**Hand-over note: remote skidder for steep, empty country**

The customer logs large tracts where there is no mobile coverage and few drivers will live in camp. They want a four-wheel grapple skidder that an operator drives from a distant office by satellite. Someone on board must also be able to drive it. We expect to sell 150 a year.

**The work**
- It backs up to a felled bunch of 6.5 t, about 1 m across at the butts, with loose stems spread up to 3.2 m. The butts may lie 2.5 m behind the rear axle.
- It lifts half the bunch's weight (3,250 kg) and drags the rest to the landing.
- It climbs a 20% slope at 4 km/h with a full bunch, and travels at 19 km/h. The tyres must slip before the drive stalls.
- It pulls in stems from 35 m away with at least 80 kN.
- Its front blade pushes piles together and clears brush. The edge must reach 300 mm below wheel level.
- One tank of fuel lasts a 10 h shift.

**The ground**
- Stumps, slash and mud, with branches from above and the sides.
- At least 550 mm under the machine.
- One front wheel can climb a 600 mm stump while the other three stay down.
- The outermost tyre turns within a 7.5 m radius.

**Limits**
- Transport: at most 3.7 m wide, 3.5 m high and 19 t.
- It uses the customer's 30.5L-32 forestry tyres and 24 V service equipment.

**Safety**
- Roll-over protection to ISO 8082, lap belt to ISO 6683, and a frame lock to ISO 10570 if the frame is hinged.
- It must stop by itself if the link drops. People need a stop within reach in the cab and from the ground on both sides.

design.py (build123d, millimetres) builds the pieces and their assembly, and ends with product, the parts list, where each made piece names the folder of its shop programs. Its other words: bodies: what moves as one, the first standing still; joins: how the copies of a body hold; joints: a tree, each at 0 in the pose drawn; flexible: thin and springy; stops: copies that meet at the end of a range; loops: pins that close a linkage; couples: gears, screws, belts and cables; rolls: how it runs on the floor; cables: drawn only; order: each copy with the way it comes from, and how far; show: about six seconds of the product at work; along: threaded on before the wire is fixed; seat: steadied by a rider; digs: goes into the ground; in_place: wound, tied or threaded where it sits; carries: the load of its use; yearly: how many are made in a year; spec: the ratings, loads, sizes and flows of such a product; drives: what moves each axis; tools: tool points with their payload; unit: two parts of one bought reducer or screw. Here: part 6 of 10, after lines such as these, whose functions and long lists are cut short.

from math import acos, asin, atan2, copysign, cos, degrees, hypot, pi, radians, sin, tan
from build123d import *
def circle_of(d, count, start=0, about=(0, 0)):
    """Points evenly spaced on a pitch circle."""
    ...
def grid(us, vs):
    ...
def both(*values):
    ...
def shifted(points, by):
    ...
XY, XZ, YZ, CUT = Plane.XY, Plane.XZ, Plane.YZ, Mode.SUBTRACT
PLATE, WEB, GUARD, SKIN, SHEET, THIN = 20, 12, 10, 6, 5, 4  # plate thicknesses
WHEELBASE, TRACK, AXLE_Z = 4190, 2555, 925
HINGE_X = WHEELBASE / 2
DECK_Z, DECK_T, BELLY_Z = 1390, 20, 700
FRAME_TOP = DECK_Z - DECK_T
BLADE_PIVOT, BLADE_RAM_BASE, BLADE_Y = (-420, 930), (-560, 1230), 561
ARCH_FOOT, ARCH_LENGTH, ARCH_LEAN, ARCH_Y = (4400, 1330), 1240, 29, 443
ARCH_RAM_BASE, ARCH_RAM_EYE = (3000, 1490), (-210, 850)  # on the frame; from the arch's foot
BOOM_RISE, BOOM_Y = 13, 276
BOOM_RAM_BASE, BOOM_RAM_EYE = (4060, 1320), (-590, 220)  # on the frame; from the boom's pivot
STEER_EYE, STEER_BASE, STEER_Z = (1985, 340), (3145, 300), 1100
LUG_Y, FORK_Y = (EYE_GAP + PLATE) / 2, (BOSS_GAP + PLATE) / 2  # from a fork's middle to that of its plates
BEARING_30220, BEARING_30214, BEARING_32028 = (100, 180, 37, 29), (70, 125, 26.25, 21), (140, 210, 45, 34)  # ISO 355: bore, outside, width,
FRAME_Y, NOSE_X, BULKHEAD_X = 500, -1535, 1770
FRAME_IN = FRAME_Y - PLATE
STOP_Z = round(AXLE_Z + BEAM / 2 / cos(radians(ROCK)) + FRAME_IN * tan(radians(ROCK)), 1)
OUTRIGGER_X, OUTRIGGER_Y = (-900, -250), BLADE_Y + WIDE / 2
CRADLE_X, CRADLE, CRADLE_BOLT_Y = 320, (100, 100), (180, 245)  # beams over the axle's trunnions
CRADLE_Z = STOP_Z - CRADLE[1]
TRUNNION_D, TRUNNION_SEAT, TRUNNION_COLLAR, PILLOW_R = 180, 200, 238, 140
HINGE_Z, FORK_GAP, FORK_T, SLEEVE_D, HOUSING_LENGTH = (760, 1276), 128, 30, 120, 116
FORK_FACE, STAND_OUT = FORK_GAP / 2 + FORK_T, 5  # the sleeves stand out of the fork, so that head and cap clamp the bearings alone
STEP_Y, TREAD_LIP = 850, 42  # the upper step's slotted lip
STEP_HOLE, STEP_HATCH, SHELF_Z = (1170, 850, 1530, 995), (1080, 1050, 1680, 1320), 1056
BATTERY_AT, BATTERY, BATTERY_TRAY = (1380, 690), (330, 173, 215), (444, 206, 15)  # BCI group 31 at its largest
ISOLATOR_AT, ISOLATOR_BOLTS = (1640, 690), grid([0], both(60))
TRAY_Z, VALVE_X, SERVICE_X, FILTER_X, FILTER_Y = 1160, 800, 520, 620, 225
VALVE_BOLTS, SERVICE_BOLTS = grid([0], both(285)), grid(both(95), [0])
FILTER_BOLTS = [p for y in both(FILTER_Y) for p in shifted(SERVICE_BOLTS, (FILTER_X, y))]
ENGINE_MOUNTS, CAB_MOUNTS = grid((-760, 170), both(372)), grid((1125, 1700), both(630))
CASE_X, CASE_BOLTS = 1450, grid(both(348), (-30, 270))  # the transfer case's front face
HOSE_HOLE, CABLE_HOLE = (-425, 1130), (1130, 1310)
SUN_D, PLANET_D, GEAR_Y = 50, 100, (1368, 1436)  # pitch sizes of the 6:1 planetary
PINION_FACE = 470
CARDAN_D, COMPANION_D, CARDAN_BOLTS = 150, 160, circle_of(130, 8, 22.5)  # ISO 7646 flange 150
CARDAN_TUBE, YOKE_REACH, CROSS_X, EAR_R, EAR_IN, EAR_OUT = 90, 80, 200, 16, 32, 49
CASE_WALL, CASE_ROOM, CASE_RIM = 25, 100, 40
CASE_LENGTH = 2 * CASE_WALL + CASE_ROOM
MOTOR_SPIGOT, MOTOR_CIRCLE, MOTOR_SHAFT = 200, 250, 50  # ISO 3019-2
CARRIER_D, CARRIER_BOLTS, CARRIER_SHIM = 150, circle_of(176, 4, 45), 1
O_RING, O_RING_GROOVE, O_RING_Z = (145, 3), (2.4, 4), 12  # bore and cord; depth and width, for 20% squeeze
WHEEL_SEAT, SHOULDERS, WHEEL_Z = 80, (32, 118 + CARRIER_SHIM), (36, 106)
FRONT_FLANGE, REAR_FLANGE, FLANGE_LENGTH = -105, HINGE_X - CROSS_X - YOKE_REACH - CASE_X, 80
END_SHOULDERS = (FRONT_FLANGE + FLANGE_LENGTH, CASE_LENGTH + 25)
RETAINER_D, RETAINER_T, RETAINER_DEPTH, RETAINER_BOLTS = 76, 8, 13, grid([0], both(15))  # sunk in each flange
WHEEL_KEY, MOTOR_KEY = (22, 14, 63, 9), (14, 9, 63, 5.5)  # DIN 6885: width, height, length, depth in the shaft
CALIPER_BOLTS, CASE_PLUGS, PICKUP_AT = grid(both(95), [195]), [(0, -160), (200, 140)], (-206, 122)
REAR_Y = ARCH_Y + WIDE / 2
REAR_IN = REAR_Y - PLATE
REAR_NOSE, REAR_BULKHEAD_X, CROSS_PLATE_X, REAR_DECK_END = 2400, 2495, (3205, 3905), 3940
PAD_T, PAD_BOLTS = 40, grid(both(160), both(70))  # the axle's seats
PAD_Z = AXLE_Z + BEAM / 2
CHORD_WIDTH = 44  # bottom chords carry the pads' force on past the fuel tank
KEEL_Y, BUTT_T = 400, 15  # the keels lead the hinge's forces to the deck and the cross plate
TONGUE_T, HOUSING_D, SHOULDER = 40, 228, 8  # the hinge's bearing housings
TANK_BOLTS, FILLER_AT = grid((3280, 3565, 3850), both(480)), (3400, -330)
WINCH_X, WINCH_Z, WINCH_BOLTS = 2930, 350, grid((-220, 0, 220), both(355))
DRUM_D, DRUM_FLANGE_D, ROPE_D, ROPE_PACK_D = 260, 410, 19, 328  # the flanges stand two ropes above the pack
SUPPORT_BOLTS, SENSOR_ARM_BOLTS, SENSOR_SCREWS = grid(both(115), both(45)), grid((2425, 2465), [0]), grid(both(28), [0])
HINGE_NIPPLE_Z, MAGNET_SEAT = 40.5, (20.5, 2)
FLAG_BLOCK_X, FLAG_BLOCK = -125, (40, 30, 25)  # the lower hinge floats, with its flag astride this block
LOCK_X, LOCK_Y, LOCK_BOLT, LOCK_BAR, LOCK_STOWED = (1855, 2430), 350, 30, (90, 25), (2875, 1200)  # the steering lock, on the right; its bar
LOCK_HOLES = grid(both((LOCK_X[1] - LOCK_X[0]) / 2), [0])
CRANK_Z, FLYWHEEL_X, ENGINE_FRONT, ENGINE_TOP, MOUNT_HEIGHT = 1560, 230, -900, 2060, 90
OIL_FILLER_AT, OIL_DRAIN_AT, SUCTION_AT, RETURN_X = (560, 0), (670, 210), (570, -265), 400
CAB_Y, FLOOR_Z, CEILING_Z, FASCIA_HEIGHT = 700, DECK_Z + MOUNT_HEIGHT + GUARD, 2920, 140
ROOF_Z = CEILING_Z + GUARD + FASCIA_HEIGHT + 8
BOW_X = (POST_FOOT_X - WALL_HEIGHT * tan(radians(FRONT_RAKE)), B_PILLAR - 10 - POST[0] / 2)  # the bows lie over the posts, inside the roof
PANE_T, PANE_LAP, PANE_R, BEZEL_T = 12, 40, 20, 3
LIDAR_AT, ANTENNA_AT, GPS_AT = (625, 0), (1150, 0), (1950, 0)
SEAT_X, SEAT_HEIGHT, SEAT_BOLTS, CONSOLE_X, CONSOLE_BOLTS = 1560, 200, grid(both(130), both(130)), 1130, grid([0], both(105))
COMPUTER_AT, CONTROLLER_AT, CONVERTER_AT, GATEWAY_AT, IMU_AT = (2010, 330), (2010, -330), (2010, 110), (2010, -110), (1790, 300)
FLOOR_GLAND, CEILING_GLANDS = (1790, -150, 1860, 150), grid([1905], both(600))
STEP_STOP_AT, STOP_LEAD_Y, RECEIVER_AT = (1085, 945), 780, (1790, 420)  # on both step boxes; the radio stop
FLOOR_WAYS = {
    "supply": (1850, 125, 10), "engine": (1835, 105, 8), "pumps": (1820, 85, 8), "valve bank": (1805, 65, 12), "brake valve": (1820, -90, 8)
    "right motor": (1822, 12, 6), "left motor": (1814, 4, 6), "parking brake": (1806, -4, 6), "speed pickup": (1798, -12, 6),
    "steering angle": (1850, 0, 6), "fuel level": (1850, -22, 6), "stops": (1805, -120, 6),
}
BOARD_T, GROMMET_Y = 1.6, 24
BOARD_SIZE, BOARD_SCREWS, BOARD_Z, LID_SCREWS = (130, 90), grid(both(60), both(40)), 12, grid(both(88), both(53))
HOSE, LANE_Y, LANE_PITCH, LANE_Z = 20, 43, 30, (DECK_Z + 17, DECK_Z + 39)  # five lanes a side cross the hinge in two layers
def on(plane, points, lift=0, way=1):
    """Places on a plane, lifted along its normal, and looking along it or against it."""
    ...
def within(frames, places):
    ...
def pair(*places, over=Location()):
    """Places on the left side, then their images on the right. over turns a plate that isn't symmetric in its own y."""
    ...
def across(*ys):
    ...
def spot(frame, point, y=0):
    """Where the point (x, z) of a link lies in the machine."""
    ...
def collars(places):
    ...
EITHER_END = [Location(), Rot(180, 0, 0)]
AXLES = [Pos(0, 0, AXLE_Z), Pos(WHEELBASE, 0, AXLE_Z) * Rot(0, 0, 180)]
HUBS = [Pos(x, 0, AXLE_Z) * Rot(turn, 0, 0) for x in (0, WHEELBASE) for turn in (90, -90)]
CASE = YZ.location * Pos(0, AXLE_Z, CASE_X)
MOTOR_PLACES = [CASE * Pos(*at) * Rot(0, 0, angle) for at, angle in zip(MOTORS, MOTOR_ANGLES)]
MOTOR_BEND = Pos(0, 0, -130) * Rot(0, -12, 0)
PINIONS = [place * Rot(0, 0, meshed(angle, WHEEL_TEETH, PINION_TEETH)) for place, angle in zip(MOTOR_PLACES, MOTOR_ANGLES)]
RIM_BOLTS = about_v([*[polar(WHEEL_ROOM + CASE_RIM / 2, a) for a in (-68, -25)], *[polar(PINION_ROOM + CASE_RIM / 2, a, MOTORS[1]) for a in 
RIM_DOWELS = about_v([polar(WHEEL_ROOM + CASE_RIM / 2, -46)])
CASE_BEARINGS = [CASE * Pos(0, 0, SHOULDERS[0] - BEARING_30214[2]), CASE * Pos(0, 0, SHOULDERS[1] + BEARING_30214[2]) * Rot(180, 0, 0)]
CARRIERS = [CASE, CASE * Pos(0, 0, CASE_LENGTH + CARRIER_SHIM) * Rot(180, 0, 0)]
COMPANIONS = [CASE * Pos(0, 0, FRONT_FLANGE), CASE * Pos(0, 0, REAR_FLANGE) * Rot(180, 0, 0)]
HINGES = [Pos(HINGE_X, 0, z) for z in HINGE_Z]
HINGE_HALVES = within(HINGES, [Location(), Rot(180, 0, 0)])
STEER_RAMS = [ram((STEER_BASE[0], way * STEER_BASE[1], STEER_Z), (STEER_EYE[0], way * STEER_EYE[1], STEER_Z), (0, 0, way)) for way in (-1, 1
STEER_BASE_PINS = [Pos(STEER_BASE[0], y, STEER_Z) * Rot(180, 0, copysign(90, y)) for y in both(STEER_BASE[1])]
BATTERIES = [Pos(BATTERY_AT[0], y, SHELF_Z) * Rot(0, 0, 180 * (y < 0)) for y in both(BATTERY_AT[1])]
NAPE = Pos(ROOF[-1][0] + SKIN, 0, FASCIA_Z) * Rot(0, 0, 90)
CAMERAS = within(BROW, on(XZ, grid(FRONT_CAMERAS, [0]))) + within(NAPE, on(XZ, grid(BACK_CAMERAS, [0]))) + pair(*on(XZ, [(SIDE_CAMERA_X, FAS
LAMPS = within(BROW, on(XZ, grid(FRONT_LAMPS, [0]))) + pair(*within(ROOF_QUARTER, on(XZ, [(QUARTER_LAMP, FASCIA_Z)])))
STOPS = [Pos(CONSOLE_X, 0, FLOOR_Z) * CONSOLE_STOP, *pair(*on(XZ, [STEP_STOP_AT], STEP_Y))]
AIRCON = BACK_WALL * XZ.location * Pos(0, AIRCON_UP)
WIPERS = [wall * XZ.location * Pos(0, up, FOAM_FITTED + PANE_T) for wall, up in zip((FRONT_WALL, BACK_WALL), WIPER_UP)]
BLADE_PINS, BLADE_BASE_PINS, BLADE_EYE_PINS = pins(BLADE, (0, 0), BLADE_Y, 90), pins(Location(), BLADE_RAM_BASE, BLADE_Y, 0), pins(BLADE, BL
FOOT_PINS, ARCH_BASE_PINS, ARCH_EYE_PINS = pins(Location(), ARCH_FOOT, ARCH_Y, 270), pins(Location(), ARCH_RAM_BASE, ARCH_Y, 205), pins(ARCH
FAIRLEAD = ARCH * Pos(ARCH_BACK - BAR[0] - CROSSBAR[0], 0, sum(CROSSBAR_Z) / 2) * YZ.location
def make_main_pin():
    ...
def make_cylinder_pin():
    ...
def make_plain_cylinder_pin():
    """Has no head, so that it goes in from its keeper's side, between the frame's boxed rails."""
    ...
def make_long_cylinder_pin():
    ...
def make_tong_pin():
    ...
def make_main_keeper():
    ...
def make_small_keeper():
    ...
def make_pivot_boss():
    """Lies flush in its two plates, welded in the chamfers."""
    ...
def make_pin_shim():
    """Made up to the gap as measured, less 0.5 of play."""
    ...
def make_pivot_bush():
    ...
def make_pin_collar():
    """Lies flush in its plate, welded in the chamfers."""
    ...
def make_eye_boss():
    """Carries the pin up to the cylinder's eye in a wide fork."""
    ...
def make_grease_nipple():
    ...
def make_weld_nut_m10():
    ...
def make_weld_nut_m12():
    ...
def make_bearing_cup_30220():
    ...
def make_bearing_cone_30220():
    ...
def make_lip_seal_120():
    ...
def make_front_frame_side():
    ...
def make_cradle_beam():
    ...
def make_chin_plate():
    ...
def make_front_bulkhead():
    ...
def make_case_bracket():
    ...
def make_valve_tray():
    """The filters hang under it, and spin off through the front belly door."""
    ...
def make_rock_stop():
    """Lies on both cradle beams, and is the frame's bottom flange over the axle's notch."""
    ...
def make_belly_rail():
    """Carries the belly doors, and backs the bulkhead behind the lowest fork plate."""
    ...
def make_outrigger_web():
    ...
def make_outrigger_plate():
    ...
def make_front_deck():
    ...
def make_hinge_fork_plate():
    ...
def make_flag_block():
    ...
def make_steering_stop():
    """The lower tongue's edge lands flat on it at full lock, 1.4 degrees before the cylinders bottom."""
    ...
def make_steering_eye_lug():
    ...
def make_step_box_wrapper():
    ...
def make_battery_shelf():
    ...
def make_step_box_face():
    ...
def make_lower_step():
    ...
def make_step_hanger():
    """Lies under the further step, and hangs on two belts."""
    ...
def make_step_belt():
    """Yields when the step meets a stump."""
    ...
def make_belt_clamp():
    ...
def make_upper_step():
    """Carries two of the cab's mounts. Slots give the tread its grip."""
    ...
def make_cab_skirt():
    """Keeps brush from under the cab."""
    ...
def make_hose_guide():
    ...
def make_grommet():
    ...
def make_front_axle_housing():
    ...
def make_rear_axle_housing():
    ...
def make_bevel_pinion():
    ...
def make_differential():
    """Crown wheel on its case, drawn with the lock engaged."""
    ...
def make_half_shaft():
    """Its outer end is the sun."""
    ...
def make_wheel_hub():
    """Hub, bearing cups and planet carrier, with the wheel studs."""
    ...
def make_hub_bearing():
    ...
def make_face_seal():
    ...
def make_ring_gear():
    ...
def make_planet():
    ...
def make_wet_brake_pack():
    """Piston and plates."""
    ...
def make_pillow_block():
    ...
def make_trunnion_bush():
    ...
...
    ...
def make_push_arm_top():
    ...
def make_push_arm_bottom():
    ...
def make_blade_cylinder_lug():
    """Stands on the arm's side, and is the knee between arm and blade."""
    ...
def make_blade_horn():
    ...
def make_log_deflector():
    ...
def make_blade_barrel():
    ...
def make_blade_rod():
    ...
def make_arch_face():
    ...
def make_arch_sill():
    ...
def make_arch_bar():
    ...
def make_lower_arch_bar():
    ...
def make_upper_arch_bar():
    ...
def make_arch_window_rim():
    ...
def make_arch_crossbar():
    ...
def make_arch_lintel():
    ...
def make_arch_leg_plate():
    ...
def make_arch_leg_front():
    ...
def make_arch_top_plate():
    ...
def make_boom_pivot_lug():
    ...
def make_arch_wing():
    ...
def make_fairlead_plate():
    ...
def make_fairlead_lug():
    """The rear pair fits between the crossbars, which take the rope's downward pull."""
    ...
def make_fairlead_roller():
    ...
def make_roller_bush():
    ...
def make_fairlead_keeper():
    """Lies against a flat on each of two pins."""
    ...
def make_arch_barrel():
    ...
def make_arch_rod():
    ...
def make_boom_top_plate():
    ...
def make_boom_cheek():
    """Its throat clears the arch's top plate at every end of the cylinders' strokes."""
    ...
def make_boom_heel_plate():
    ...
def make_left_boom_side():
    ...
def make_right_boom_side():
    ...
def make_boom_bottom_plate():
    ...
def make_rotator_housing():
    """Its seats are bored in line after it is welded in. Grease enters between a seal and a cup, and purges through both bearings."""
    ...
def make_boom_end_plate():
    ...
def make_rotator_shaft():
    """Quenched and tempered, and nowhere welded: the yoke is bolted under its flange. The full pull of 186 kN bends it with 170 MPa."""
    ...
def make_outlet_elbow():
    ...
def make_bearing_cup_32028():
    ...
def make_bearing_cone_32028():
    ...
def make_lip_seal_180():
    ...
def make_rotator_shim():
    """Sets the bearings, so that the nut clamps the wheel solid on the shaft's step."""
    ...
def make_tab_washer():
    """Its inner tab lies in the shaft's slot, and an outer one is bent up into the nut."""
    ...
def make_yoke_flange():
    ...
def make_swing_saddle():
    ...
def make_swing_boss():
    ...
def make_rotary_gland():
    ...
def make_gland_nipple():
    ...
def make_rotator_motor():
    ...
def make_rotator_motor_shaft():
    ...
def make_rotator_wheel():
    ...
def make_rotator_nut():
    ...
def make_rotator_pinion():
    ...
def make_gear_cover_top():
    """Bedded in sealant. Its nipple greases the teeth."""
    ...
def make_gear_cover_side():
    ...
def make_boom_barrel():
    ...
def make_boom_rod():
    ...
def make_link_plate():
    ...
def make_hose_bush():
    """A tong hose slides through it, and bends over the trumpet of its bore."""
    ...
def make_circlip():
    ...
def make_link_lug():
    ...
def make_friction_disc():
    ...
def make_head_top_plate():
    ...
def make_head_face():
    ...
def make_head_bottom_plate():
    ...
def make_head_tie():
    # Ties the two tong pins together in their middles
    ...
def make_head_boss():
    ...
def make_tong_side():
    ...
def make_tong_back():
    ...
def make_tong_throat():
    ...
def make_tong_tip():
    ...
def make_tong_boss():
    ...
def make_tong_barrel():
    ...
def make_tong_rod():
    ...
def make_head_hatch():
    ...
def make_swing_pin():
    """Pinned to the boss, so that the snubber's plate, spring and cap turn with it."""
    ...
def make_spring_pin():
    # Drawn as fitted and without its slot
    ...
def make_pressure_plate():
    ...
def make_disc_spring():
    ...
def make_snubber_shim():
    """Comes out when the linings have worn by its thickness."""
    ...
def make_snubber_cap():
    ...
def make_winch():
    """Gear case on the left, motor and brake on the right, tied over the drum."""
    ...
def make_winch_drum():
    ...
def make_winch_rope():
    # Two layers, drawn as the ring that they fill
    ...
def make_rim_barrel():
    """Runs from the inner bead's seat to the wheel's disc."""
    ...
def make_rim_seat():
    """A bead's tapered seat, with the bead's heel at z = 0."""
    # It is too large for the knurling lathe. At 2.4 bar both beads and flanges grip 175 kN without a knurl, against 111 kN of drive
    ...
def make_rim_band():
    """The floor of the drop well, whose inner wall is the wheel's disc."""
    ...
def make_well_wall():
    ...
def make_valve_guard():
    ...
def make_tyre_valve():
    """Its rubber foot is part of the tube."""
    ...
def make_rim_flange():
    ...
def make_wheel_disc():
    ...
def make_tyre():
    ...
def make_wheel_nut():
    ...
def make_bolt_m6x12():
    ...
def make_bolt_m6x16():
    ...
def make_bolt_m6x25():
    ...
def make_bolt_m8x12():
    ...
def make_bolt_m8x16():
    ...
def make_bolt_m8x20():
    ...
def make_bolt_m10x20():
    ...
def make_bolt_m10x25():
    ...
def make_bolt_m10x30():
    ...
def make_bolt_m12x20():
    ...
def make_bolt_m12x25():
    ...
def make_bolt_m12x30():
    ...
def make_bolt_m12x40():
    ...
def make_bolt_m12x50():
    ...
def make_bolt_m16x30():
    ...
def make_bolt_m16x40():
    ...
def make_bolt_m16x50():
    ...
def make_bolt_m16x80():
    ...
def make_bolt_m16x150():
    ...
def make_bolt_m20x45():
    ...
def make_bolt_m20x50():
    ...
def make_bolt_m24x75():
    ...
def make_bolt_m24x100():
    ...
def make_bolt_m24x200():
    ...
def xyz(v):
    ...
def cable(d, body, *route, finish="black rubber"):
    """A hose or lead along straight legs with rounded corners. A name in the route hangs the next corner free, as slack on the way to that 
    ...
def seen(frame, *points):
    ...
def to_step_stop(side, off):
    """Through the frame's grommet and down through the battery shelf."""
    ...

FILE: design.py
def leads():
    x, z = CONTROLLER_AT[0] - 118, FLOOR_Z + 30  # the units' sockets
    post, stud, hole_z, above = SHELF_Z + 235, SHELF_Z + 120, CABLE_HOLE[1], LANE_Z[1] + 17
    fore, aft, (u, v) = BATTERY_AT[0] - 120, BATTERY_AT[0] + 120, ISOLATOR_AT
    red = "red rubber"
    # The left battery's plus to the right one's minus; minus to the engine; plus through the isolator to the starter and the alternator
    yield cable(14, "front", (fore, -BATTERY_AT[1], post), (1210, -600, hole_z), (1115, -560, hole_z), (1115, -400, hole_z), (1160, -300, 1350), (1160, 300, 1350), (1115, 400, hole_z), (1115, 560, hole_z), (1210, 600, hole_z), (fore, BATTERY_AT[1], post))
    yield cable(14, "front", (aft, -BATTERY_AT[1], post), (1350, -590, hole_z), (1140, -590, hole_z - 16), (1140, -420, hole_z - 16), (350, -420, 1350), (150, -250, 1370), (100, -190, 1440))
    yield cable(14, "front", (aft, BATTERY_AT[1], post), (u, v + 26, post + 40), (u, v + 26, stud), finish=red)
    yield cable(14, "front", (u, v - 26, stud), (u, v - 26, post), (1550, 570, hole_z - 16), (1140, 570, hole_z - 16), (1140, 420, hole_z - 16), (700, 460, 1350), (420, 460, 1350), (290, 170, 1350), (290, 245, 1620), (110, 255, 1620), finish=red)
    yield cable(10, "front", (ENGINE_FRONT + 100, 270, CRANK_Z + 260), (-400, 270, CRANK_Z + 260), (-260, 260, CRANK_Z + 60), (-160, 260, CRANK_Z + 60), finish=red)
    # Earth straps past the rubber mounts of engine and cab
    for mount_x, mount_y in (ENGINE_MOUNTS[0], (CAB_MOUNTS[0][0], 60 - FRAME_Y)):
        yield cable(10, "front", (mount_x + 42, mount_y - 38, DECK_Z + MOUNT_HEIGHT), (mount_x + 50, mount_y - 38, DECK_Z + 30), (mount_x + 120, mount_y - 38, DECK_Z))
    # From the controller down through the cab's floor; a y of 0 keeps the lead in its line
    pickup = spot(CASE, (PICKUP_AT[0], CASE_LENGTH + 25), PICKUP_AT[1])
    left, right = (seen(motor * MOTOR_BEND, (0, 120 * side, -215), (0, 62 * side, -215)) for side, motor in zip((-1, 1), MOTOR_PLACES))
    below = {
        "supply": [(1300, 0, above), (1250, 330, above), (1145, 360, hole_z + 12), (1138, 575, hole_z + 12), (1560, 600, hole_z + 12), (u + 20, v, hole_z + 12), (u, v, stud)],  # 16 mm2, from the 70 A fuse
        "engine": [(930, 0, above), (920, 170, 1740), (400, 170, 1790), (200, 215, 1790), (-100, 215, 1780), (-300, 215, 1760)],
        "pumps": [(940, 0, above), (930, 90, 1700), (620, 70, 1690), (560, 45, 1690)],
        "valve bank": [(940, 0, above), (780, 65, above), (740, 85, TRAY_Z + 140)],
        "brake valve": [(620, 0, above), (SERVICE_X + 25, 0, 1370), (SERVICE_X + 25, 0, TRAY_Z + 115)],
        "oil level": [(940, 0, above), (930, 0, 1750), (780, 0, 2100), (770, -20, 2295), (OIL_FILLER_AT[0] + 34, -2, 2295)],
        "right motor": [(1690, 0, LANE_Z[0]), (1650, 0, 1345), (1250, 0, 1300), *right],
        "left motor": [(1690, 0, LANE_Z[0]), (1650, 0, 1355), (1250, 0, 1310), *left],
        "parking brake": [(1690, 0, LANE_Z[0]), (1690, 0, 1200), (1660, 0, 1140)],
        "speed pickup": [(1690, 0, LANE_Z[0]), (1700, pickup.Y, 1200), pickup + Vector(75, 0, 0), pickup],
    }
    for socket, (name, route) in zip((*range(-224, -290, -12), *range(-365, -410, -14)), below.items()):
        way, y, d = FLOOR_WAYS[name]
        yield cable(d, "front", (x, socket, z), (way, socket, z + 25), (way, y, z + 25), (way, y, route[0][2]), *[(a, b or y, c) for a, b, c in route])
    behind = {
        "steering angle": [(HINGE_X - 10, 0, above + 20), (HINGE_X - 10, 0, DECK_Z + SKIN + 16)],
        "fuel level": [(HINGE_X + 40, -82, above), (2470, 0, above), (3150, 0, above), (FILLER_AT[0], -200, above), (FILLER_AT[0], FILLER_AT[1] + 34, DECK_Z + 45)],
    }
    for socket, (name, route) in zip((-300, -293), behind.items()):
        way, y, d = FLOOR_WAYS[name]
        yield cable(d, "front", (x, socket, z - 10), (way + 15, socket, z - 10), (way, y, z + 20), (way, y, above), "rear", *[(a, b or y, c) for a, b, c in route])
    # Between the units in the cab
    back, low = GATEWAY_AT[0] + 95, FLOOR_Z + BOARD_Z + 8
    yield cable(8, "front", (1950, -215, z + 20), (1950, -190, z + 70), (1950, 20, z + 70), (1950, 48, z + 20), finish=red)
    yield cable(8, "front", (x, 155, z), (x - 45, 155, z - 10), (x - 45, 235, z - 10), (x, 235, z), finish=red)
    yield cable(7, "front", (1925, -210, z), (1870, -185, z), (1870, GATEWAY_AT[1] - GROMMET_Y, low), (1948, GATEWAY_AT[1] - GROMMET_Y, low))
    yield cable(7, "front", (x, 280, z + 40), (1868, 240, z + 60), (1868, 0, z + 60), (1868, GATEWAY_AT[1] + GROMMET_Y, low), (1948, GATEWAY_AT[1] + GROMMET_Y, low))
    yield cable(6, "front", (x, 290, z - 8), (IMU_AT[0] + 35, 290, z - 8))
    # The stop loop: gateway, radio receiver and the console's button; gateway, left and right step box
    yield cable(7, "front", (back - 33, GATEWAY_AT[1] - GROMMET_Y, low), (back + 60, GATEWAY_AT[1] - GROMMET_Y, low), (back + 60, GATEWAY_AT[1] - GROMMET_Y, z + 100), (back + 60, 470, z + 100), (1870, 470, z + 10), (1865, RECEIVER_AT[1], z - 10), (RECEIVER_AT[0] + 35, RECEIVER_AT[1], z - 10))
    yield cable(7, "front", (RECEIVER_AT[0] - 35, RECEIVER_AT[1], z - 10), (1690, RECEIVER_AT[1], z - 10), (1360, 250, z), (1300, 110, z), (1045, 110, z), (1045, 0, z), (1050, 0, FLOOR_Z + 660), *seen(STOPS[0], (0, 110, 24), (0, 36, 24)))
    way, y, d = FLOOR_WAYS["stops"]
    out = (back + 45, GATEWAY_AT[1] + GROMMET_Y)
    yield cable(d, "front", (back - 33, out[1], low), (*out, low), (*out, z + 60), (way, y, z + 60), (way, y, above), (1300, y, above), (1250, -330, above), *to_step_stop(-1, 4))
    yield cable(d, "front", *to_step_stop(-1, -4)[::-1], (1130, -280, 1365), (1130, 280, 1365), *to_step_stop(1, -4))
    # Air conditioner and wipers
    yield cable(8, "front", (2060, -450, z), (2060, -500, z), (2130, -480, z + 120), *seen(AIRCON, (0, -200, -60), (0, 0, -60), (0, 0, 0)))
    for k, at in enumerate(WIPERS):
        corner = (1870 + 100 * k, -540)
        yield cable(6, "front", (1975 + 15 * k, -450, z + 20), (1975 + 15 * k, -500, z + 20), (*corner, z + 120), (*corner, CEILING_Z - 15), Vector(*xyz(at * Pos(0, 0, -220))[:2], CEILING_Z - 15), *seen(at, (0, 0, -140), (0, 0, -PANE_T - 60)))
    # Console and joysticks
    yield cable(8, "front", (x, -425, z + 10), (1860, -380, z + 40), (1700, -290, z + 10), (1350, -200, z), (1300, -40, z + 10), (CONSOLE_X + 50, -40, z + 10))
    yield cable(8, "front", (x, -300, z + 14), (1850, -320, z + 50), (1740, -200, z + 60), (1760, -60, z + 20), (SEAT_X + 120, 0, z + 10))
    # Up the rear posts into the roof, and over its bows: sensors from the computer on the right, lamps from the controller on the left
    deck = CEILING_Z + GUARD
    sensors = [seen(at, (0, 0, -130), (0, 0, -55)) for at in CAMERAS] + [[(*LIDAR_AT, deck + 50), (*LIDAR_AT, CEILING_Z)]] + [[(*at, ROOF_Z - 60), (*at, ROOF_Z)] for at in (ANTENNA_AT, GPS_AT)]
    lamps = [seen(at, (0, 0, -120), (0, 0, -50)) for at in LAMPS + within(NAPE, on(XZ, [(0, 0)]))]
    for side, ends in ((1, sensors), (-1, lamps)):
        for k, end in enumerate(ends):
            u, v = CEILING_GLANDS[0][0] + 10 * (k % 3 - 1), side * (CEILING_GLANDS[1][1] + 10 * (k // 3 - 1))
            line = side * (400 + 9 * k)
            bows = [(bow + dx, line, ROOF_Z - 8 - PLATE / 2) for bow in BOW_X[::-1] if Vector(end[0]).X < bow for dx in (70, -70)]
            yield cable(7, "front", (u + 35, side * 450, z + 10 - 10 * (k // 3)), (u, v, z + 10 - 10 * (k // 3)), (u, v, deck + 35 + 8 * k), *([(u + 70, line, bows[0][2])] if bows else []), *bows, *end)


def winch_line():
    """The rope's free end, from the top of the drum through the fairlead."""
    return cable(ROPE_D, "rear", *[(WINCH_X + x, 0, DECK_Z + WINCH_Z + (ROPE_PACK_D + ROPE_D) / 2) for x in (0, 200)], "arch", *seen(FAIRLEAD, (0, -45, -200), (0, 0, -30), (0, 0, 115)), finish="steel")


if __name__ == "__main__":
    front_frame_side = make_front_frame_side()
    cradle_beam = make_cradle_beam()
    chin_plate = make_chin_plate()
    front_bulkhead = make_front_bulkhead()
    case_bracket = make_case_bracket()
    valve_tray = make_valve_tray()
    rock_stop = make_rock_stop()
    belly_rail = make_belly_rail()
    outrigger_web = make_outrigger_web()
    outrigger_plate = make_outrigger_plate()
    pin_collar = make_pin_collar()
    eye_boss = make_eye_boss()
    front_deck = make_front_deck()
    hinge_fork_plate = make_hinge_fork_plate()
    flag_block = make_flag_block()
    steering_stop = make_steering_stop()
    steering_eye_lug = make_steering_eye_lug()
    step_box_wrapper = make_step_box_wrapper()
    battery_shelf = make_battery_shelf()
    battery_tray = make_battery_tray()
    step_box_face = make_step_box_face()
    lower_step = make_lower_step()
    step_hanger = make_step_hanger()
    step_belt = make_step_belt()
    belt_clamp = make_belt_clamp()
    upper_step = make_upper_step()
    cab_skirt = make_cab_skirt()
    hose_guide = make_hose_guide()
    grommet = make_grommet()
    pillow_block = make_pillow_block()
    trunnion_bush = make_trunnion_bush()
    grease_nipple = make_grease_nipple()
    front_axle_housing = make_front_axle_housing()
    bevel_pinion = make_bevel_pinion()
    differential = make_differential()
    half_shaft = make_half_shaft()
    wheel_hub = make_wheel_hub()
    planet = make_planet()
    hub_bearing = make_hub_bearing()
    face_seal = make_face_seal()
    ring_gear = make_ring_gear()
    wet_brake_pack = make_wet_brake_pack()
    bolt_m24x100 = make_bolt_m24x100()
    output_shaft = make_output_shaft()
    wheel_key = make_wheel_key()
    output_wheel = make_output_wheel()
    bearing_cone_30214 = make_bearing_cone_30214()
    bearing_carrier = make_bearing_carrier()
    bearing_cup_30214 = make_bearing_cup_30214()
    lip_seal_70 = make_lip_seal_70()
    carrier_seal = make_carrier_seal()
    carrier_shim = make_carrier_shim()
    drive_motor = make_drive_motor()
    drive_motor_shaft = make_drive_motor_shaft()
    motor_pinion = make_motor_pinion()
    end_washer = make_end_washer()
    bolt_m12x20 = make_bolt_m12x20()
    case_front_plate = make_case_front_plate()
    bolt_m10x30 = make_bolt_m10x30()
    case_dowel = make_case_dowel()
    case_ring = make_case_ring()
    case_cover = make_case_cover()
    bolt_m16x150 = make_bolt_m16x150()
    bolt_m20x45 = make_bolt_m20x45()
    oil_plug = make_oil_plug()
    breather_plug = make_breather_plug()
    speed_pickup = make_speed_pickup()
    parking_brake_disc = make_parking_brake_disc()
    parking_brake_caliper = make_parking_brake_caliper()
    bolt_m16x40 = make_bolt_m16x40()
    bolt_m16x50 = make_bolt_m16x50()
    bolt_m16x80 = make_bolt_m16x80()
    companion_flange = make_companion_flange()
    flange_retainer = make_flange_retainer()
    bolt_m10x25 = make_bolt_m10x25()
    front_cardan_shaft = make_front_cardan_shaft()
    front_slip_yoke = make_front_slip_yoke()
    bolt_m12x30 = make_bolt_m12x30()
    valve_bank = make_valve_bank()
    oil_filter = make_oil_filter()
    brake_accumulator = make_brake_accumulator()
    rear_bulkhead = make_rear_bulkhead()
    rear_frame_side = make_rear_frame_side()
    cross_plate = make_cross_plate()
    keel = make_keel()
    keel_gusset = make_keel_gusset()
    steering_base_lug = make_steering_base_lug()
    foot_rib = make_foot_rib()
    boom_cylinder_lug = make_boom_cylinder_lug()
    butt_plate = make_butt_plate()
    axle_pad = make_axle_pad()
    bottom_chord = make_bottom_chord()
    rear_deck = make_rear_deck()
    arch_cylinder_lug = make_arch_cylinder_lug()
    hinge_tongue = make_hinge_tongue()
    hinge_housing = make_hinge_housing()
    lock_lug = make_lock_lug()
    lock_bar = make_lock_bar()
    lock_bolt = make_lock_bolt()
    bearing_cup_30220 = make_bearing_cup_30220()
    bearing_cone_30220 = make_bearing_cone_30220()
    lip_seal_120 = make_lip_seal_120()
    rear_cardan_shaft = make_rear_cardan_shaft()
    rear_slip_yoke = make_rear_slip_yoke()
    support_bearing = make_support_bearing()
    rear_axle_housing = make_rear_axle_housing()
    bolt_m24x75 = make_bolt_m24x75()
    steering_barrel = make_steering_barrel()
    steering_rod = make_steering_rod()
    cylinder_pin = make_cylinder_pin()
    plain_cylinder_pin = make_plain_cylinder_pin()
    small_keeper = make_small_keeper()
    bolt_m12x25 = make_bolt_m12x25()
    hinge_sleeve = make_hinge_sleeve()
    hinge_pin = make_hinge_pin()
    hinge_shim = make_hinge_shim()
    hinge_cap = make_hinge_cap()
    height_shim = make_height_shim()
    thrust_cap = make_thrust_cap()
    flange_yoke = make_flange_yoke()
    cardan_cross = make_cardan_cross()
    slip_sleeve = make_slip_sleeve()
    slip_spline = make_slip_spline()
    angle_magnet = make_angle_magnet()
    angle_sensor_arm = make_angle_sensor_arm()
    steering_angle_sensor = make_steering_angle_sensor()
    bolt_m6x12 = make_bolt_m6x12()
    fuel_tank_lid = make_fuel_tank_lid()
    filler_boss = make_filler_boss()
    fuel_tank_side = make_fuel_tank_side()
    fuel_tank_tunnel = make_fuel_tank_tunnel()
    port_boss = make_port_boss()
    hose_adapter = make_hose_adapter()
    port_plug = make_port_plug()
    fuel_tank_end = make_fuel_tank_end()
    fuel_filler = make_fuel_filler()
    bolt_m6x16 = make_bolt_m6x16()
    rear_belly_pan = make_rear_belly_pan()
    bolt_m16x30 = make_bolt_m16x30()
    rubber_mount = make_rubber_mount()
    engine = make_engine()
    fan = make_fan()
    pump_stack = make_pump_stack()
    bolt_m20x50 = make_bolt_m20x50()
    air_cleaner = make_air_cleaner()
    muffler = make_muffler()
    cooler_pack = make_cooler_pack()
    oil_tank_floor = make_oil_tank_floor()
    return_boss = make_return_boss()
    return_adapter = make_return_adapter()
    oil_diffuser = make_oil_diffuser()
    oil_weir = make_oil_weir()
    suction_pad = make_suction_pad()
    suction_valve = make_suction_valve()
    oil_tank_top = make_oil_tank_top()
    oil_tank_leg = make_oil_tank_leg()
    oil_tank_rib = make_oil_tank_rib()
    oil_filler = make_oil_filler()
    battery = make_battery()
    battery_strap = make_battery_strap()
    strap_pad = make_strap_pad()
    bolt_m8x20 = make_bolt_m8x20()
    battery_isolator = make_battery_isolator()
    bolt_m8x16 = make_bolt_m8x16()
    step_box_cover = make_step_box_cover()
    bolt_m8x12 = make_bolt_m8x12()
    belly_door = make_belly_door()
    cab_floor = make_cab_floor()
    front_post = make_front_post()
    rear_post = make_rear_post()
    left_cab_side = make_left_cab_side()
    right_cab_side = make_right_cab_side()
    cab_front_wall = make_cab_front_wall()
    cab_back_wall = make_cab_back_wall()
    cab_ceiling = make_cab_ceiling()
    roof_bow = make_roof_bow()
    roof_side = make_roof_side()
    roof_front = make_roof_front()
    roof_back = make_roof_back()
    roof_pad = make_roof_pad()
    buffer_doubler = make_buffer_doubler()
    roof_plate = make_roof_plate()
    cab_hinge_lug = make_cab_hinge_lug()
    handrail = make_handrail()
    gateway_box = make_gateway_box()
    gateway_board = make_gateway_board()
    screw_m3x8 = make_screw_m3x8()
    gateway_lid = make_gateway_lid()
    screw_m4x12 = make_screw_m4x12()
    floor_grommet = make_floor_grommet()
    computer = make_computer()
    machine_controller = make_machine_controller()
    converter = make_converter()
    inertial_sensor = make_inertial_sensor()
    extinguisher = make_extinguisher()
    seat_base = make_seat_base()
    seat = make_seat()
    seat_belt = make_seat_belt()
    console = make_console()
    bolt_m10x20 = make_bolt_m10x20()
    stop_station = make_stop_station()
    stop_button = make_stop_button()
    stop_receiver = make_stop_receiver()
    air_conditioner = make_air_conditioner()
    aircon_cover = make_aircon_cover()
    aircon_lid = make_aircon_lid()
    windscreen_gasket = make_windscreen_gasket()
    back_gasket = make_back_gasket()
    quarter_gasket = make_quarter_gasket()
    pane_spacer = make_pane_spacer()
    windscreen = make_windscreen()
    windscreen_bezel = make_windscreen_bezel()
    bolt_m6x25 = make_bolt_m6x25()
    back_pane = make_back_pane()
    back_bezel = make_back_bezel()
    quarter_pane = make_quarter_pane()
    quarter_bezel = make_quarter_bezel()
    wiper_motor = make_wiper_motor()
    wiper_arm = make_wiper_arm()
    camera = make_camera()
    work_lamp = make_work_lamp()
    beacon = make_beacon()
    lidar = make_lidar()
    satellite_antenna = make_satellite_antenna()
    gps_receiver = make_gps_receiver()
    cab_mount = make_cab_mount()
    rebound_cushion = make_rebound_cushion()
    mount_washer = make_mount_washer()
    bolt_m24x200 = make_bolt_m24x200()
    lock_nut_m24 = make_lock_nut_m24()
    door = make_door()
    door_hinge_lug = make_door_hinge_lug()
    door_seal = make_door_seal()
    bolt_m12x50 = make_bolt_m12x50()
    lock_nut_m12 = make_lock_nut_m12()
    latch_body = make_latch_body()
    latch_handle = make_latch_handle()
    latch_tongue = make_latch_tongue()
    door_gasket = make_door_gasket()
    door_pane = make_door_pane()
    door_screen = make_door_screen()
    left_cowl = make_left_cowl()
    right_cowl = make_right_cowl()
    nose_front = make_nose_front()
    weld_nut_m10 = make_weld_nut_m10()
    left_nose_side = make_left_nose_side()
    right_nose_side = make_right_nose_side()
    nose_top = make_nose_top()
    cooler_baffle = make_cooler_baffle()
    weld_nut_m12 = make_weld_nut_m12()
    grille = make_grille()
    left_hood_frame = make_left_hood_frame()
    right_hood_frame = make_right_hood_frame()
    hood_top = make_hood_top()
    front_engine_door = make_front_engine_door()
    rear_engine_door = make_rear_engine_door()
    hood_hinge_lug = make_hood_hinge_lug()
    engine_door_lug = make_engine_door_lug()
    engine_door_seal = make_engine_door_seal()
    latch_gasket = make_latch_gasket()
    front_engine_panel = make_front_engine_panel()
    rear_engine_panel = make_rear_engine_panel()
    precleaner = make_precleaner()
    exhaust_flange = make_exhaust_flange()
    exhaust_pipe = make_exhaust_pipe()
    riser_foot = make_riser_foot()
    limb_riser = make_limb_riser()

    riser_head_plate = make_riser_head_plate()
    riser_buffer = make_riser_buffer()
    mouldboard = make_mouldboard()
    blade_diaphragm = make_blade_diaphragm()
    blade_box = make_blade_box()
    blade_end_plate = make_blade_end_plate()
    cutting_edge = make_cutting_edge()
    blade_rib = make_blade_rib()
    push_arm_side = make_push_arm_side()
    push_arm_top = make_push_arm_top()
    push_arm_bottom = make_push_arm_bottom()
    pivot_boss = make_pivot_boss()
    blade_cylinder_lug = make_blade_cylinder_lug()
    blade_horn = make_blade_horn()
    log_deflector = make_log_deflector()
    pivot_bush = make_pivot_bush()
    pin_shim = make_pin_shim()
    blade_barrel = make_blade_barrel()
    blade_rod = make_blade_rod()
    long_cylinder_pin = make_long_cylinder_pin()
    main_pin = make_main_pin()
    main_keeper = make_main_keeper()
    arch_face = make_arch_face()
    arch_sill = make_arch_sill()
    arch_bar = make_arch_bar()
    lower_arch_bar = make_lower_arch_bar()
    upper_arch_bar = make_upper_arch_bar()
    arch_window_rim = make_arch_window_rim()
    arch_crossbar = make_arch_crossbar()
    arch_lintel = make_arch_lintel()
    arch_leg_plate = make_arch_leg_plate()
    arch_leg_front = make_arch_leg_front()
    arch_top_plate = make_arch_top_plate()
    boom_pivot_lug = make_boom_pivot_lug()
    arch_wing = make_arch_wing()
    fairlead_plate = make_fairlead_plate()
    fairlead_lug = make_fairlead_lug()
    fairlead_roller = make_fairlead_roller()
    roller_bush = make_roller_bush()
    fairlead_keeper = make_fairlead_keeper()
    bolt_m12x40 = make_bolt_m12x40()
    arch_barrel = make_arch_barrel()
    arch_rod = make_arch_rod()
    boom_top_plate = make_boom_top_plate()
    boom_cheek = make_boom_cheek()
    boom_heel_plate = make_boom_heel_plate()
    left_boom_side = make_left_boom_side()
    right_boom_side = make_right_boom_side()
    boom_bottom_plate = make_boom_bottom_plate()
    rotator_housing = make_rotator_housing()
    boom_end_plate = make_boom_end_plate()
    rotator_shaft = make_rotator_shaft()
    yoke_flange = make_yoke_flange()
    swing_saddle = make_swing_saddle()
    swing_boss = make_swing_boss()
    outlet_elbow = make_outlet_elbow()
    rotary_gland = make_rotary_gland()
    gland_nipple = make_gland_nipple()
    bearing_cup_32028 = make_bearing_cup_32028()
    bearing_cone_32028 = make_bearing_cone_32028()
    lip_seal_180 = make_lip_seal_180()
    rotator_shim = make_rotator_shim()
    rotator_motor = make_rotator_motor()
    rotator_motor_shaft = make_rotator_motor_shaft()
    rotator_wheel = make_rotator_wheel()
    tab_washer = make_tab_washer()
    rotator_nut = make_rotator_nut()
    rotator_pinion = make_rotator_pinion()
    gear_cover_top = make_gear_cover_top()
    gear_cover_side = make_gear_cover_side()
    boom_barrel = make_boom_barrel()
    boom_rod = make_boom_rod()
    link_plate = make_link_plate()
    link_lug = make_link_lug()
    hose_bush = make_hose_bush()
    circlip = make_circlip()
    friction_disc = make_friction_disc()
    head_top_plate = make_head_top_plate()
    head_face = make_head_face()
    head_bottom_plate = make_head_bottom_plate()
    head_tie = make_head_tie()
    head_boss = make_head_boss()
    tong_side = make_tong_side()
    tong_back = make_tong_back()
    tong_throat = make_tong_throat()
    tong_tip = make_tong_tip()
    tong_boss = make_tong_boss()
    tong_barrel = make_tong_barrel()
    tong_rod = make_tong_rod()
    tong_pin = make_tong_pin()
    head_hatch = make_head_hatch()
    swing_pin = make_swing_pin()
    spring_pin = make_spring_pin()
    pressure_plate = make_pressure_plate()
    disc_spring = make_disc_spring()
    snubber_shim = make_snubber_shim()
    snubber_cap = make_snubber_cap()
    winch = make_winch()
    winch_drum = make_winch_drum()
    winch_rope = make_winch_rope()
    rim_barrel = make_rim_barrel()
    wheel_disc = make_wheel_disc()
    rim_band = make_rim_band()
    well_wall = make_well_wall()
    rim_seat = make_rim_seat()
    valve_guard = make_valve_guard()
    tyre_valve = make_tyre_valve()
    rim_flange = make_rim_flange()
    tyre = make_tyre()
    wheel_nut = make_wheel_nut()
    assembly = Compound(children=[
        *[place * front_frame_side for place in across(FRAME_Y - PLATE / 2)],  # Front frame side
        *[place * cradle_beam for place in on(XY, grid(both(CRADLE_X), [0]), CRADLE_Z)],  # Cradle beam
        Location() * chin_plate,  # Chin plate-1
        Pos(BULKHEAD_X, 0, 0) * front_bulkhead,  # Front bulkhead-1
        *[place * case_bracket for place in pair(Pos(CASE_X + CASE_WALL + PLATE / 2, 0, AXLE_Z), over=Rot(0, 0, 180))],  # Case bracket
        Pos(0, 0, TRAY_Z - GUARD) * valve_tray,  # Valve tray-1
        *[place * rock_stop for place in [Rot(0, 0, turn) * Pos(0, -FRAME_IN, STOP_Z) for turn in (0, 180)]],  # Rock stop
        *[place * belly_rail for place in on(XY, grid([0], both(FRAME_IN - 30)), BELLY_Z)],  # Belly rail
        *[place * outrigger_web for place in on(XY, grid([OUTRIGGER_X[1] - PLATE - 10], both(BLADE_Y)))],  # Outrigger web
        *[place * outrigger_plate for place in across(BLADE_Y + FORK_Y)],  # Outrigger plate
        *[place * pin_collar for place in collars(BLADE_PINS)],  # Pin collar
        *[place * eye_boss for place in within(BLADE_BASE_PINS, EITHER_END)],  # Eye boss
        Pos(0, 0, FRAME_TOP) * front_deck,  # Front deck-1
        *[place * hinge_fork_plate for place in [Pos(HINGE_X, 0, z + dz) for z in HINGE_Z for dz in both((FORK_GAP + FORK_T) / 2)]],  # Hinge fork plate
        HINGES[0] * Pos(FLAG_BLOCK_X, 0, -FORK_FACE - FLAG_BLOCK[2]) * flag_block,  # Flag block-1
        *[place * steering_stop for place in within(HINGES[0], EITHER_END[::-1])],  # Steering stop
        *[place * steering_eye_lug for place in [Pos(STEER_EYE[0], y, STEER_Z + dz) for y in both(STEER_EYE[1]) for dz in both(LUG_Y)]],  # Steering eye lug
        *[place * step_box_wrapper for place in across((FRAME_Y + STEP_Y - 8) / 2)],  # Step box wrapper
        *[place * battery_shelf for place in pair(Pos(0, 0, SHELF_Z - 4), over=Rot(180, 0, 0))],  # Battery shelf
        *[place * battery_tray for place in BATTERIES],  # Battery tray
        *[place * step_box_face for place in across(STEP_Y - 4)],  # Step box face
        *[place * lower_step for place in on(XY, grid([(STEP_HOLE[0] + STEP_HOLE[2]) / 2], both(STEP_Y - 40)), STEP_HOLE[1])],  # Lower step
        *[place * upper_step for place in pair(Pos(0, 0, FRAME_TOP + DECK_T / 2), over=Rot(180, 0, 0))],  # Upper step
        *[place * cab_skirt for place in on(XY, grid([0], both(CAB_Y - SKIN / 2)), DECK_Z)],  # Cab skirt
        Pos(BULKHEAD_X - 10, 0, DECK_Z) * hose_guide,  # Hose guide-1
        *[place * grommet for place in pair(*on(XZ, [HOSE_HOLE, CABLE_HOLE], FRAME_IN, -1))],  # Grommet
        Pos(-CRADLE_X, 0, AXLE_Z) * pillow_block,  # Pillow block-1
        *[place * trunnion_bush for place in on(YZ, [(0, AXLE_Z)], -CRADLE_X)],  # Trunnion bush
        *[place * grease_nipple for place in on(XZ, [(-CRADLE_X, AXLE_Z)], -PILLOW_R, -1)],  # Grease nipple
        Pos(CRADLE_X, 0, AXLE_Z) * pillow_block,  # Pillow block-2
        *[place * trunnion_bush for place in on(YZ, [(0, AXLE_Z)], CRADLE_X, -1)],  # Trunnion bush
        *[place * grease_nipple for place in on(XZ, [(CRADLE_X, AXLE_Z)], -PILLOW_R, -1)],  # Grease nipple
        AXLES[0] * front_axle_housing,  # Front axle housing-1
        AXLES[0] * bevel_pinion,  # Bevel pinion-1
        AXLES[0] * differential,  # Differential-1
        *[place * half_shaft for place in HUBS[:2]],  # Half shaft
        *[place * wheel_hub for place in HUBS[:2]],  # Wheel hub
        *[place * planet for place in within(HUBS[:2], on(XY, circle_of(SUN_D + PLANET_D, 3)))],  # Planet
        *[place * hub_bearing for place in within(HUBS[:2], [Pos(0, 0, 1075), Pos(0, 0, 1262) * Rot(180, 0, 0)])],  # Hub bearing
        *[place * face_seal for place in HUBS[:2]],  # Face seal
        *[place * ring_gear for place in HUBS[:2]],  # Ring gear
        *[place * wet_brake_pack for place in HUBS[:2]],  # Wet brake pack
        *[place * bolt_m24x100 for place in on(XY, grid(both(CRADLE_X), both(*CRADLE_BOLT_Y)), CRADLE_Z - 60, -1)],  # Bolt M24x100
        CASE * output_shaft,  # Output shaft-1
        CASE * Pos(WHEEL_SEAT / 2 - WHEEL_KEY[3], 0, sum(WHEEL_Z) / 2) * wheel_key,  # Wheel key-1
        CASE * output_wheel,  # Output wheel-1
        *[place * bearing_cone_30214 for place in CASE_BEARINGS],  # Bearing cone 30214
        CARRIERS[0] * bearing_carrier,  # Bearing carrier-1
        CASE_BEARINGS[0] * bearing_cup_30214,  # Bearing cup 30214-1
        CARRIERS[0] * Pos(0, 0, -4) * Rot(180, 0, 0) * lip_seal_70,  # Lip seal 70-1
        CARRIERS[0] * Pos(0, 0, O_RING_Z) * carrier_seal,  # Carrier seal-1
        CARRIERS[1] * bearing_carrier,  # Bearing carrier-2
        CASE_BEARINGS[1] * bearing_cup_30214,  # Bearing cup 30214-2
        CARRIERS[1] * Pos(0, 0, -4) * Rot(180, 0, 0) * lip_seal_70,  # Lip seal 70-2
        CARRIERS[1] * carrier_shim,  # Carrier shim-1
        CARRIERS[1] * Pos(0, 0, O_RING_Z) * carrier_seal,  # Carrier seal-2
        MOTOR_PLACES[0] * drive_motor,  # Drive motor-1
        PINIONS[0] * drive_motor_shaft,  # Drive motor shaft-1
        PINIONS[0] * motor_pinion,  # Motor pinion-1
        PINIONS[0] * Pos(0, 0, WHEEL_Z[1] + 3) * end_washer,  # End washer-1
        PINIONS[0] * Pos(0, 0, WHEEL_Z[1] + 3 + SHEET) * bolt_m12x20,  # Bolt M12x20-1
        MOTOR_PLACES[1] * drive_motor,  # Drive motor-2
        PINIONS[1] * drive_motor_shaft,  # Drive motor shaft-2
        PINIONS[1] * motor_pinion,  # Motor pinion-2
        PINIONS[1] * Pos(0, 0, WHEEL_Z[1] + 3) * end_washer,  # End washer-2
        PINIONS[1] * Pos(0, 0, WHEEL_Z[1] + 3 + SHEET) * bolt_m12x20,  # Bolt M12x20-2
        CASE * case_front_plate,  # Case front plate-1
        *[place * bolt_m10x30 for place in within(CARRIERS[0], on(XY, CARRIER_BOLTS, -15, -1))],  # Bolt M10x30
        *[place * case_dowel for place in within(CASE, on(XY, RIM_DOWELS))],  # Case dowel
        CASE * Pos(0, 0, CASE_WALL) * case_ring,  # Case ring-1
        CASE * Pos(0, 0, CASE_WALL + CASE_ROOM) * case_cover,  # Case cover-1
        *[place * bolt_m16x150 for place in within(CASE, on(XY, RIM_BOLTS, CASE_LENGTH))],  # Bolt M16x150
        *[place * bolt_m10x30 for place in within(CARRIERS[1], on(XY, CARRIER_BOLTS, -15, -1))],  # Bolt M10x30
        *[place * bolt_m20x45 for place in within(MOTOR_PLACES, on(XY, circle_of(MOTOR_CIRCLE, 4, 45), -25, -1))],  # Bolt M20x45
        *[place * oil_plug for place in within(CASE, on(XY, CASE_PLUGS[:1], CASE_LENGTH))],  # Oil plug
        *[place * breather_plug for place in within(CASE, on(XY, CASE_PLUGS[1:], CASE_LENGTH))],  # Breather plug
        *[place * speed_pickup for place in within(CASE, on(XY, [PICKUP_AT], CASE_LENGTH))],  # Speed pickup
        CASE * Pos(0, 0, END_SHOULDERS[1]) * parking_brake_disc,  # Parking brake disc-1
        CASE * Pos(0, 0, CASE_LENGTH) * parking_brake_caliper,  # Parking brake caliper-1
        *[place * bolt_m16x40 for place in within(CASE, on(XY, CALIPER_BOLTS, CASE_LENGTH + 20))],  # Bolt M16x40
        *[place * companion_flange for place in COMPANIONS],  # Companion flange
        *[place * flange_retainer for place in within(COMPANIONS, [Pos(0, 0, RETAINER_DEPTH - RETAINER_T)])],  # Flange retainer
        *[place * bolt_m10x25 for place in within(COMPANIONS, on(XY, RETAINER_BOLTS, RETAINER_DEPTH - RETAINER_T, -1))],  # Bolt M10x25
        *[place * bolt_m20x45 for place in within(CASE, on(XY, CASE_BOLTS, 0, -1))],  # Bolt M20x45
        *[place * front_cardan_shaft for place in on(YZ, [(0, AXLE_Z)], CASE_X + FRONT_FLANGE, -1)],  # Front cardan shaft
        *[place * front_slip_yoke for place in on(YZ, [(0, AXLE_Z)], PINION_FACE)],  # Front slip yoke
        *[place * bolt_m12x30 for place in within(AXLES[0], on(YZ, CARDAN_BOLTS, PINION_FACE + 12)) + within(CASE, on(XY, CARDAN_BOLTS, FRONT_FLANGE - 12, -1))],  # Bolt M12x30
        Pos(VALVE_X, 0, TRAY_Z) * valve_bank,  # Valve bank-1
        *[place * bolt_m10x25 for place in on(XY, shifted(VALVE_BOLTS, (VALVE_X, 0)), TRAY_Z + 15)],  # Bolt M10x25
        *[place * oil_filter for place in on(XY, grid([FILTER_X], both(FILTER_Y)), TRAY_Z - GUARD, -1)],  # Oil filter
        Pos(SERVICE_X, 0, TRAY_Z) * brake_accumulator,  # Brake accumulator-1
        *[place * bolt_m10x25 for place in on(XY, shifted(SERVICE_BOLTS, (SERVICE_X, 0)), TRAY_Z + 15)],  # Bolt M10x25
        *[place * bolt_m10x25 for place in on(XY, FILTER_BOLTS, TRAY_Z - GUARD - 15, -1)],  # Bolt M10x25
        Pos(REAR_BULKHEAD_X, 0, 0) * rear_bulkhead,  # Rear bulkhead-1
        *[place * rear_frame_side for place in across(REAR_Y - PLATE / 2)],  # Rear frame side
        *[place * cross_plate for place in on(XY, grid(CROSS_PLATE_X, [0]))],  # Cross plate
        *[place * keel for place in across(KEEL_Y + PLATE / 2)],  # Keel
        *[place * keel_gusset for place in pair(Pos(REAR_BULKHEAD_X + PLATE, -KEEL_Y, HINGE_Z[0] + TONGUE_T / 2), over=Rot(180, 0, 0))],  # Keel gusset
        *[place * steering_base_lug for place in [Pos(STEER_BASE[0], y, STEER_Z + dz) * Rot(180 * (y > 0), 0, 0) for y in both(STEER_BASE[1]) for dz in both(LUG_Y)]],  # Steering base lug
        *[place * foot_rib for place in across(ARCH_Y - FORK_Y)],  # Foot rib
        *[place * pin_collar for place in collars(FOOT_PINS)],  # Pin collar
        *[place * boom_cylinder_lug for place in within(Pos(BOOM_RAM_BASE[0], 0, BOOM_RAM_BASE[1]), across(BOOM_Y + LUG_Y, BOOM_Y - LUG_Y))],  # Boom cylinder lug
        Location() * butt_plate,  # Butt plate-1
        *[place * axle_pad for place in [Pos(WHEELBASE, y, PAD_Z + PAD_T / 2) * Rot(180 * (y < 0), 0, 0) for y in both(REAR_Y - PLATE / 2)]],  # Axle pad
        *[place * bottom_chord for place in on(XY, grid([0], both(REAR_IN - CHORD_WIDTH / 2)), PAD_Z)],  # Bottom chord
        Pos(0, 0, FRAME_TOP) * rear_deck,  # Rear deck-1
        *[place * arch_cylinder_lug for place in within(Pos(ARCH_RAM_BASE[0], 0, ARCH_RAM_BASE[1]), across(ARCH_Y - LUG_Y, ARCH_Y + LUG_Y))],  # Arch cylinder lug
        *[place * hinge_tongue for place in HINGES],  # Hinge tongue
        *[place * hinge_housing for place in HINGES],  # Hinge housing
        *[place * grease_nipple for place in within(HINGES, on(XZ, [(0, HINGE_NIPPLE_Z)], HOUSING_D / 2))],  # Grease nipple
        Pos(LOCK_X[1], LOCK_Y, HINGE_Z[0] + FORK_GAP / 2) * lock_lug,  # Lock lug-1
        *[place * lock_bar for place in on(XZ, [LOCK_STOWED], -REAR_Y, -1)],  # Lock bar
        *[place * lock_bolt for place in on(XZ, shifted(LOCK_HOLES, LOCK_STOWED), -REAR_Y - LOCK_BAR[1], -1)],  # Lock bolt
        Pos(REAR_BULKHEAD_X + 10, 0, DECK_Z) * hose_guide,  # Hose guide-2
        *[place * bearing_cup_30220 for place in within(HINGE_HALVES, [Pos(0, 0, SHOULDER)])],  # Bearing cup 30220
        *[place * bearing_cone_30220 for place in within(HINGE_HALVES, [Pos(0, 0, SHOULDER)])],  # Bearing cone 30220
        *[place * lip_seal_120 for place in within(HINGE_HALVES, [Pos(0, 0, SHOULDER + BEARING_30220[2] + 0.5)])],  # Lip seal 120
        *[place * rear_cardan_shaft for place in on(YZ, [(0, AXLE_Z)], HINGE_X + CROSS_X + YOKE_REACH)],  # Rear cardan shaft
        *[place * rear_slip_yoke for place in on(YZ, [(0, AXLE_Z)], WHEELBASE - PINION_FACE, -1)],  # Rear slip yoke
        *[place * support_bearing for place in on(YZ, [(0, AXLE_Z)], REAR_BULKHEAD_X + PLATE)],  # Support bearing
        *[place * bolt_m12x30 for place in on(YZ, shifted(SUPPORT_BOLTS, (0, AXLE_Z)), REAR_BULKHEAD_X + PLATE + 15)],  # Bolt M12x30
        AXLES[1] * rear_axle_housing,  # Rear axle housing-1
        AXLES[1] * bevel_pinion,  # Bevel pinion-2
        AXLES[1] * differential,  # Differential-2
        *[place * half_shaft for place in HUBS[2:]],  # Half shaft
        *[place * wheel_hub for place in HUBS[2:]],  # Wheel hub
        *[place * planet for place in within(HUBS[2:], on(XY, circle_of(SUN_D + PLANET_D, 3)))],  # Planet
        *[place * hub_bearing for place in within(HUBS[2:], [Pos(0, 0, 1075), Pos(0, 0, 1262) * Rot(180, 0, 0)])],  # Hub bearing
        *[place * face_seal for place in HUBS[2:]],  # Face seal
        *[place * ring_gear for place in HUBS[2:]],  # Ring gear
        *[place * wet_brake_pack for place in HUBS[2:]],  # Wet brake pack
        *[place * bolt_m24x75 for place in within(across(REAR_Y - PLATE / 2), on(XY, shifted(PAD_BOLTS, (WHEELBASE, 0)), PAD_Z - 40, -1))],  # Bolt M24x75
        *[place * bolt_m12x30 for place in within(AXLES[1], on(YZ, CARDAN_BOLTS, PINION_FACE + 12))],  # Bolt M12x30
        *[place * steering_barrel for place in [ends[0] for ends in STEER_RAMS]],  # Steering barrel
        *[place * steering_rod for place in [ends[1] for ends in STEER_RAMS]],  # Steering rod
        *[place * cylinder_pin for place in STEER_BASE_PINS],  # Cylinder pin
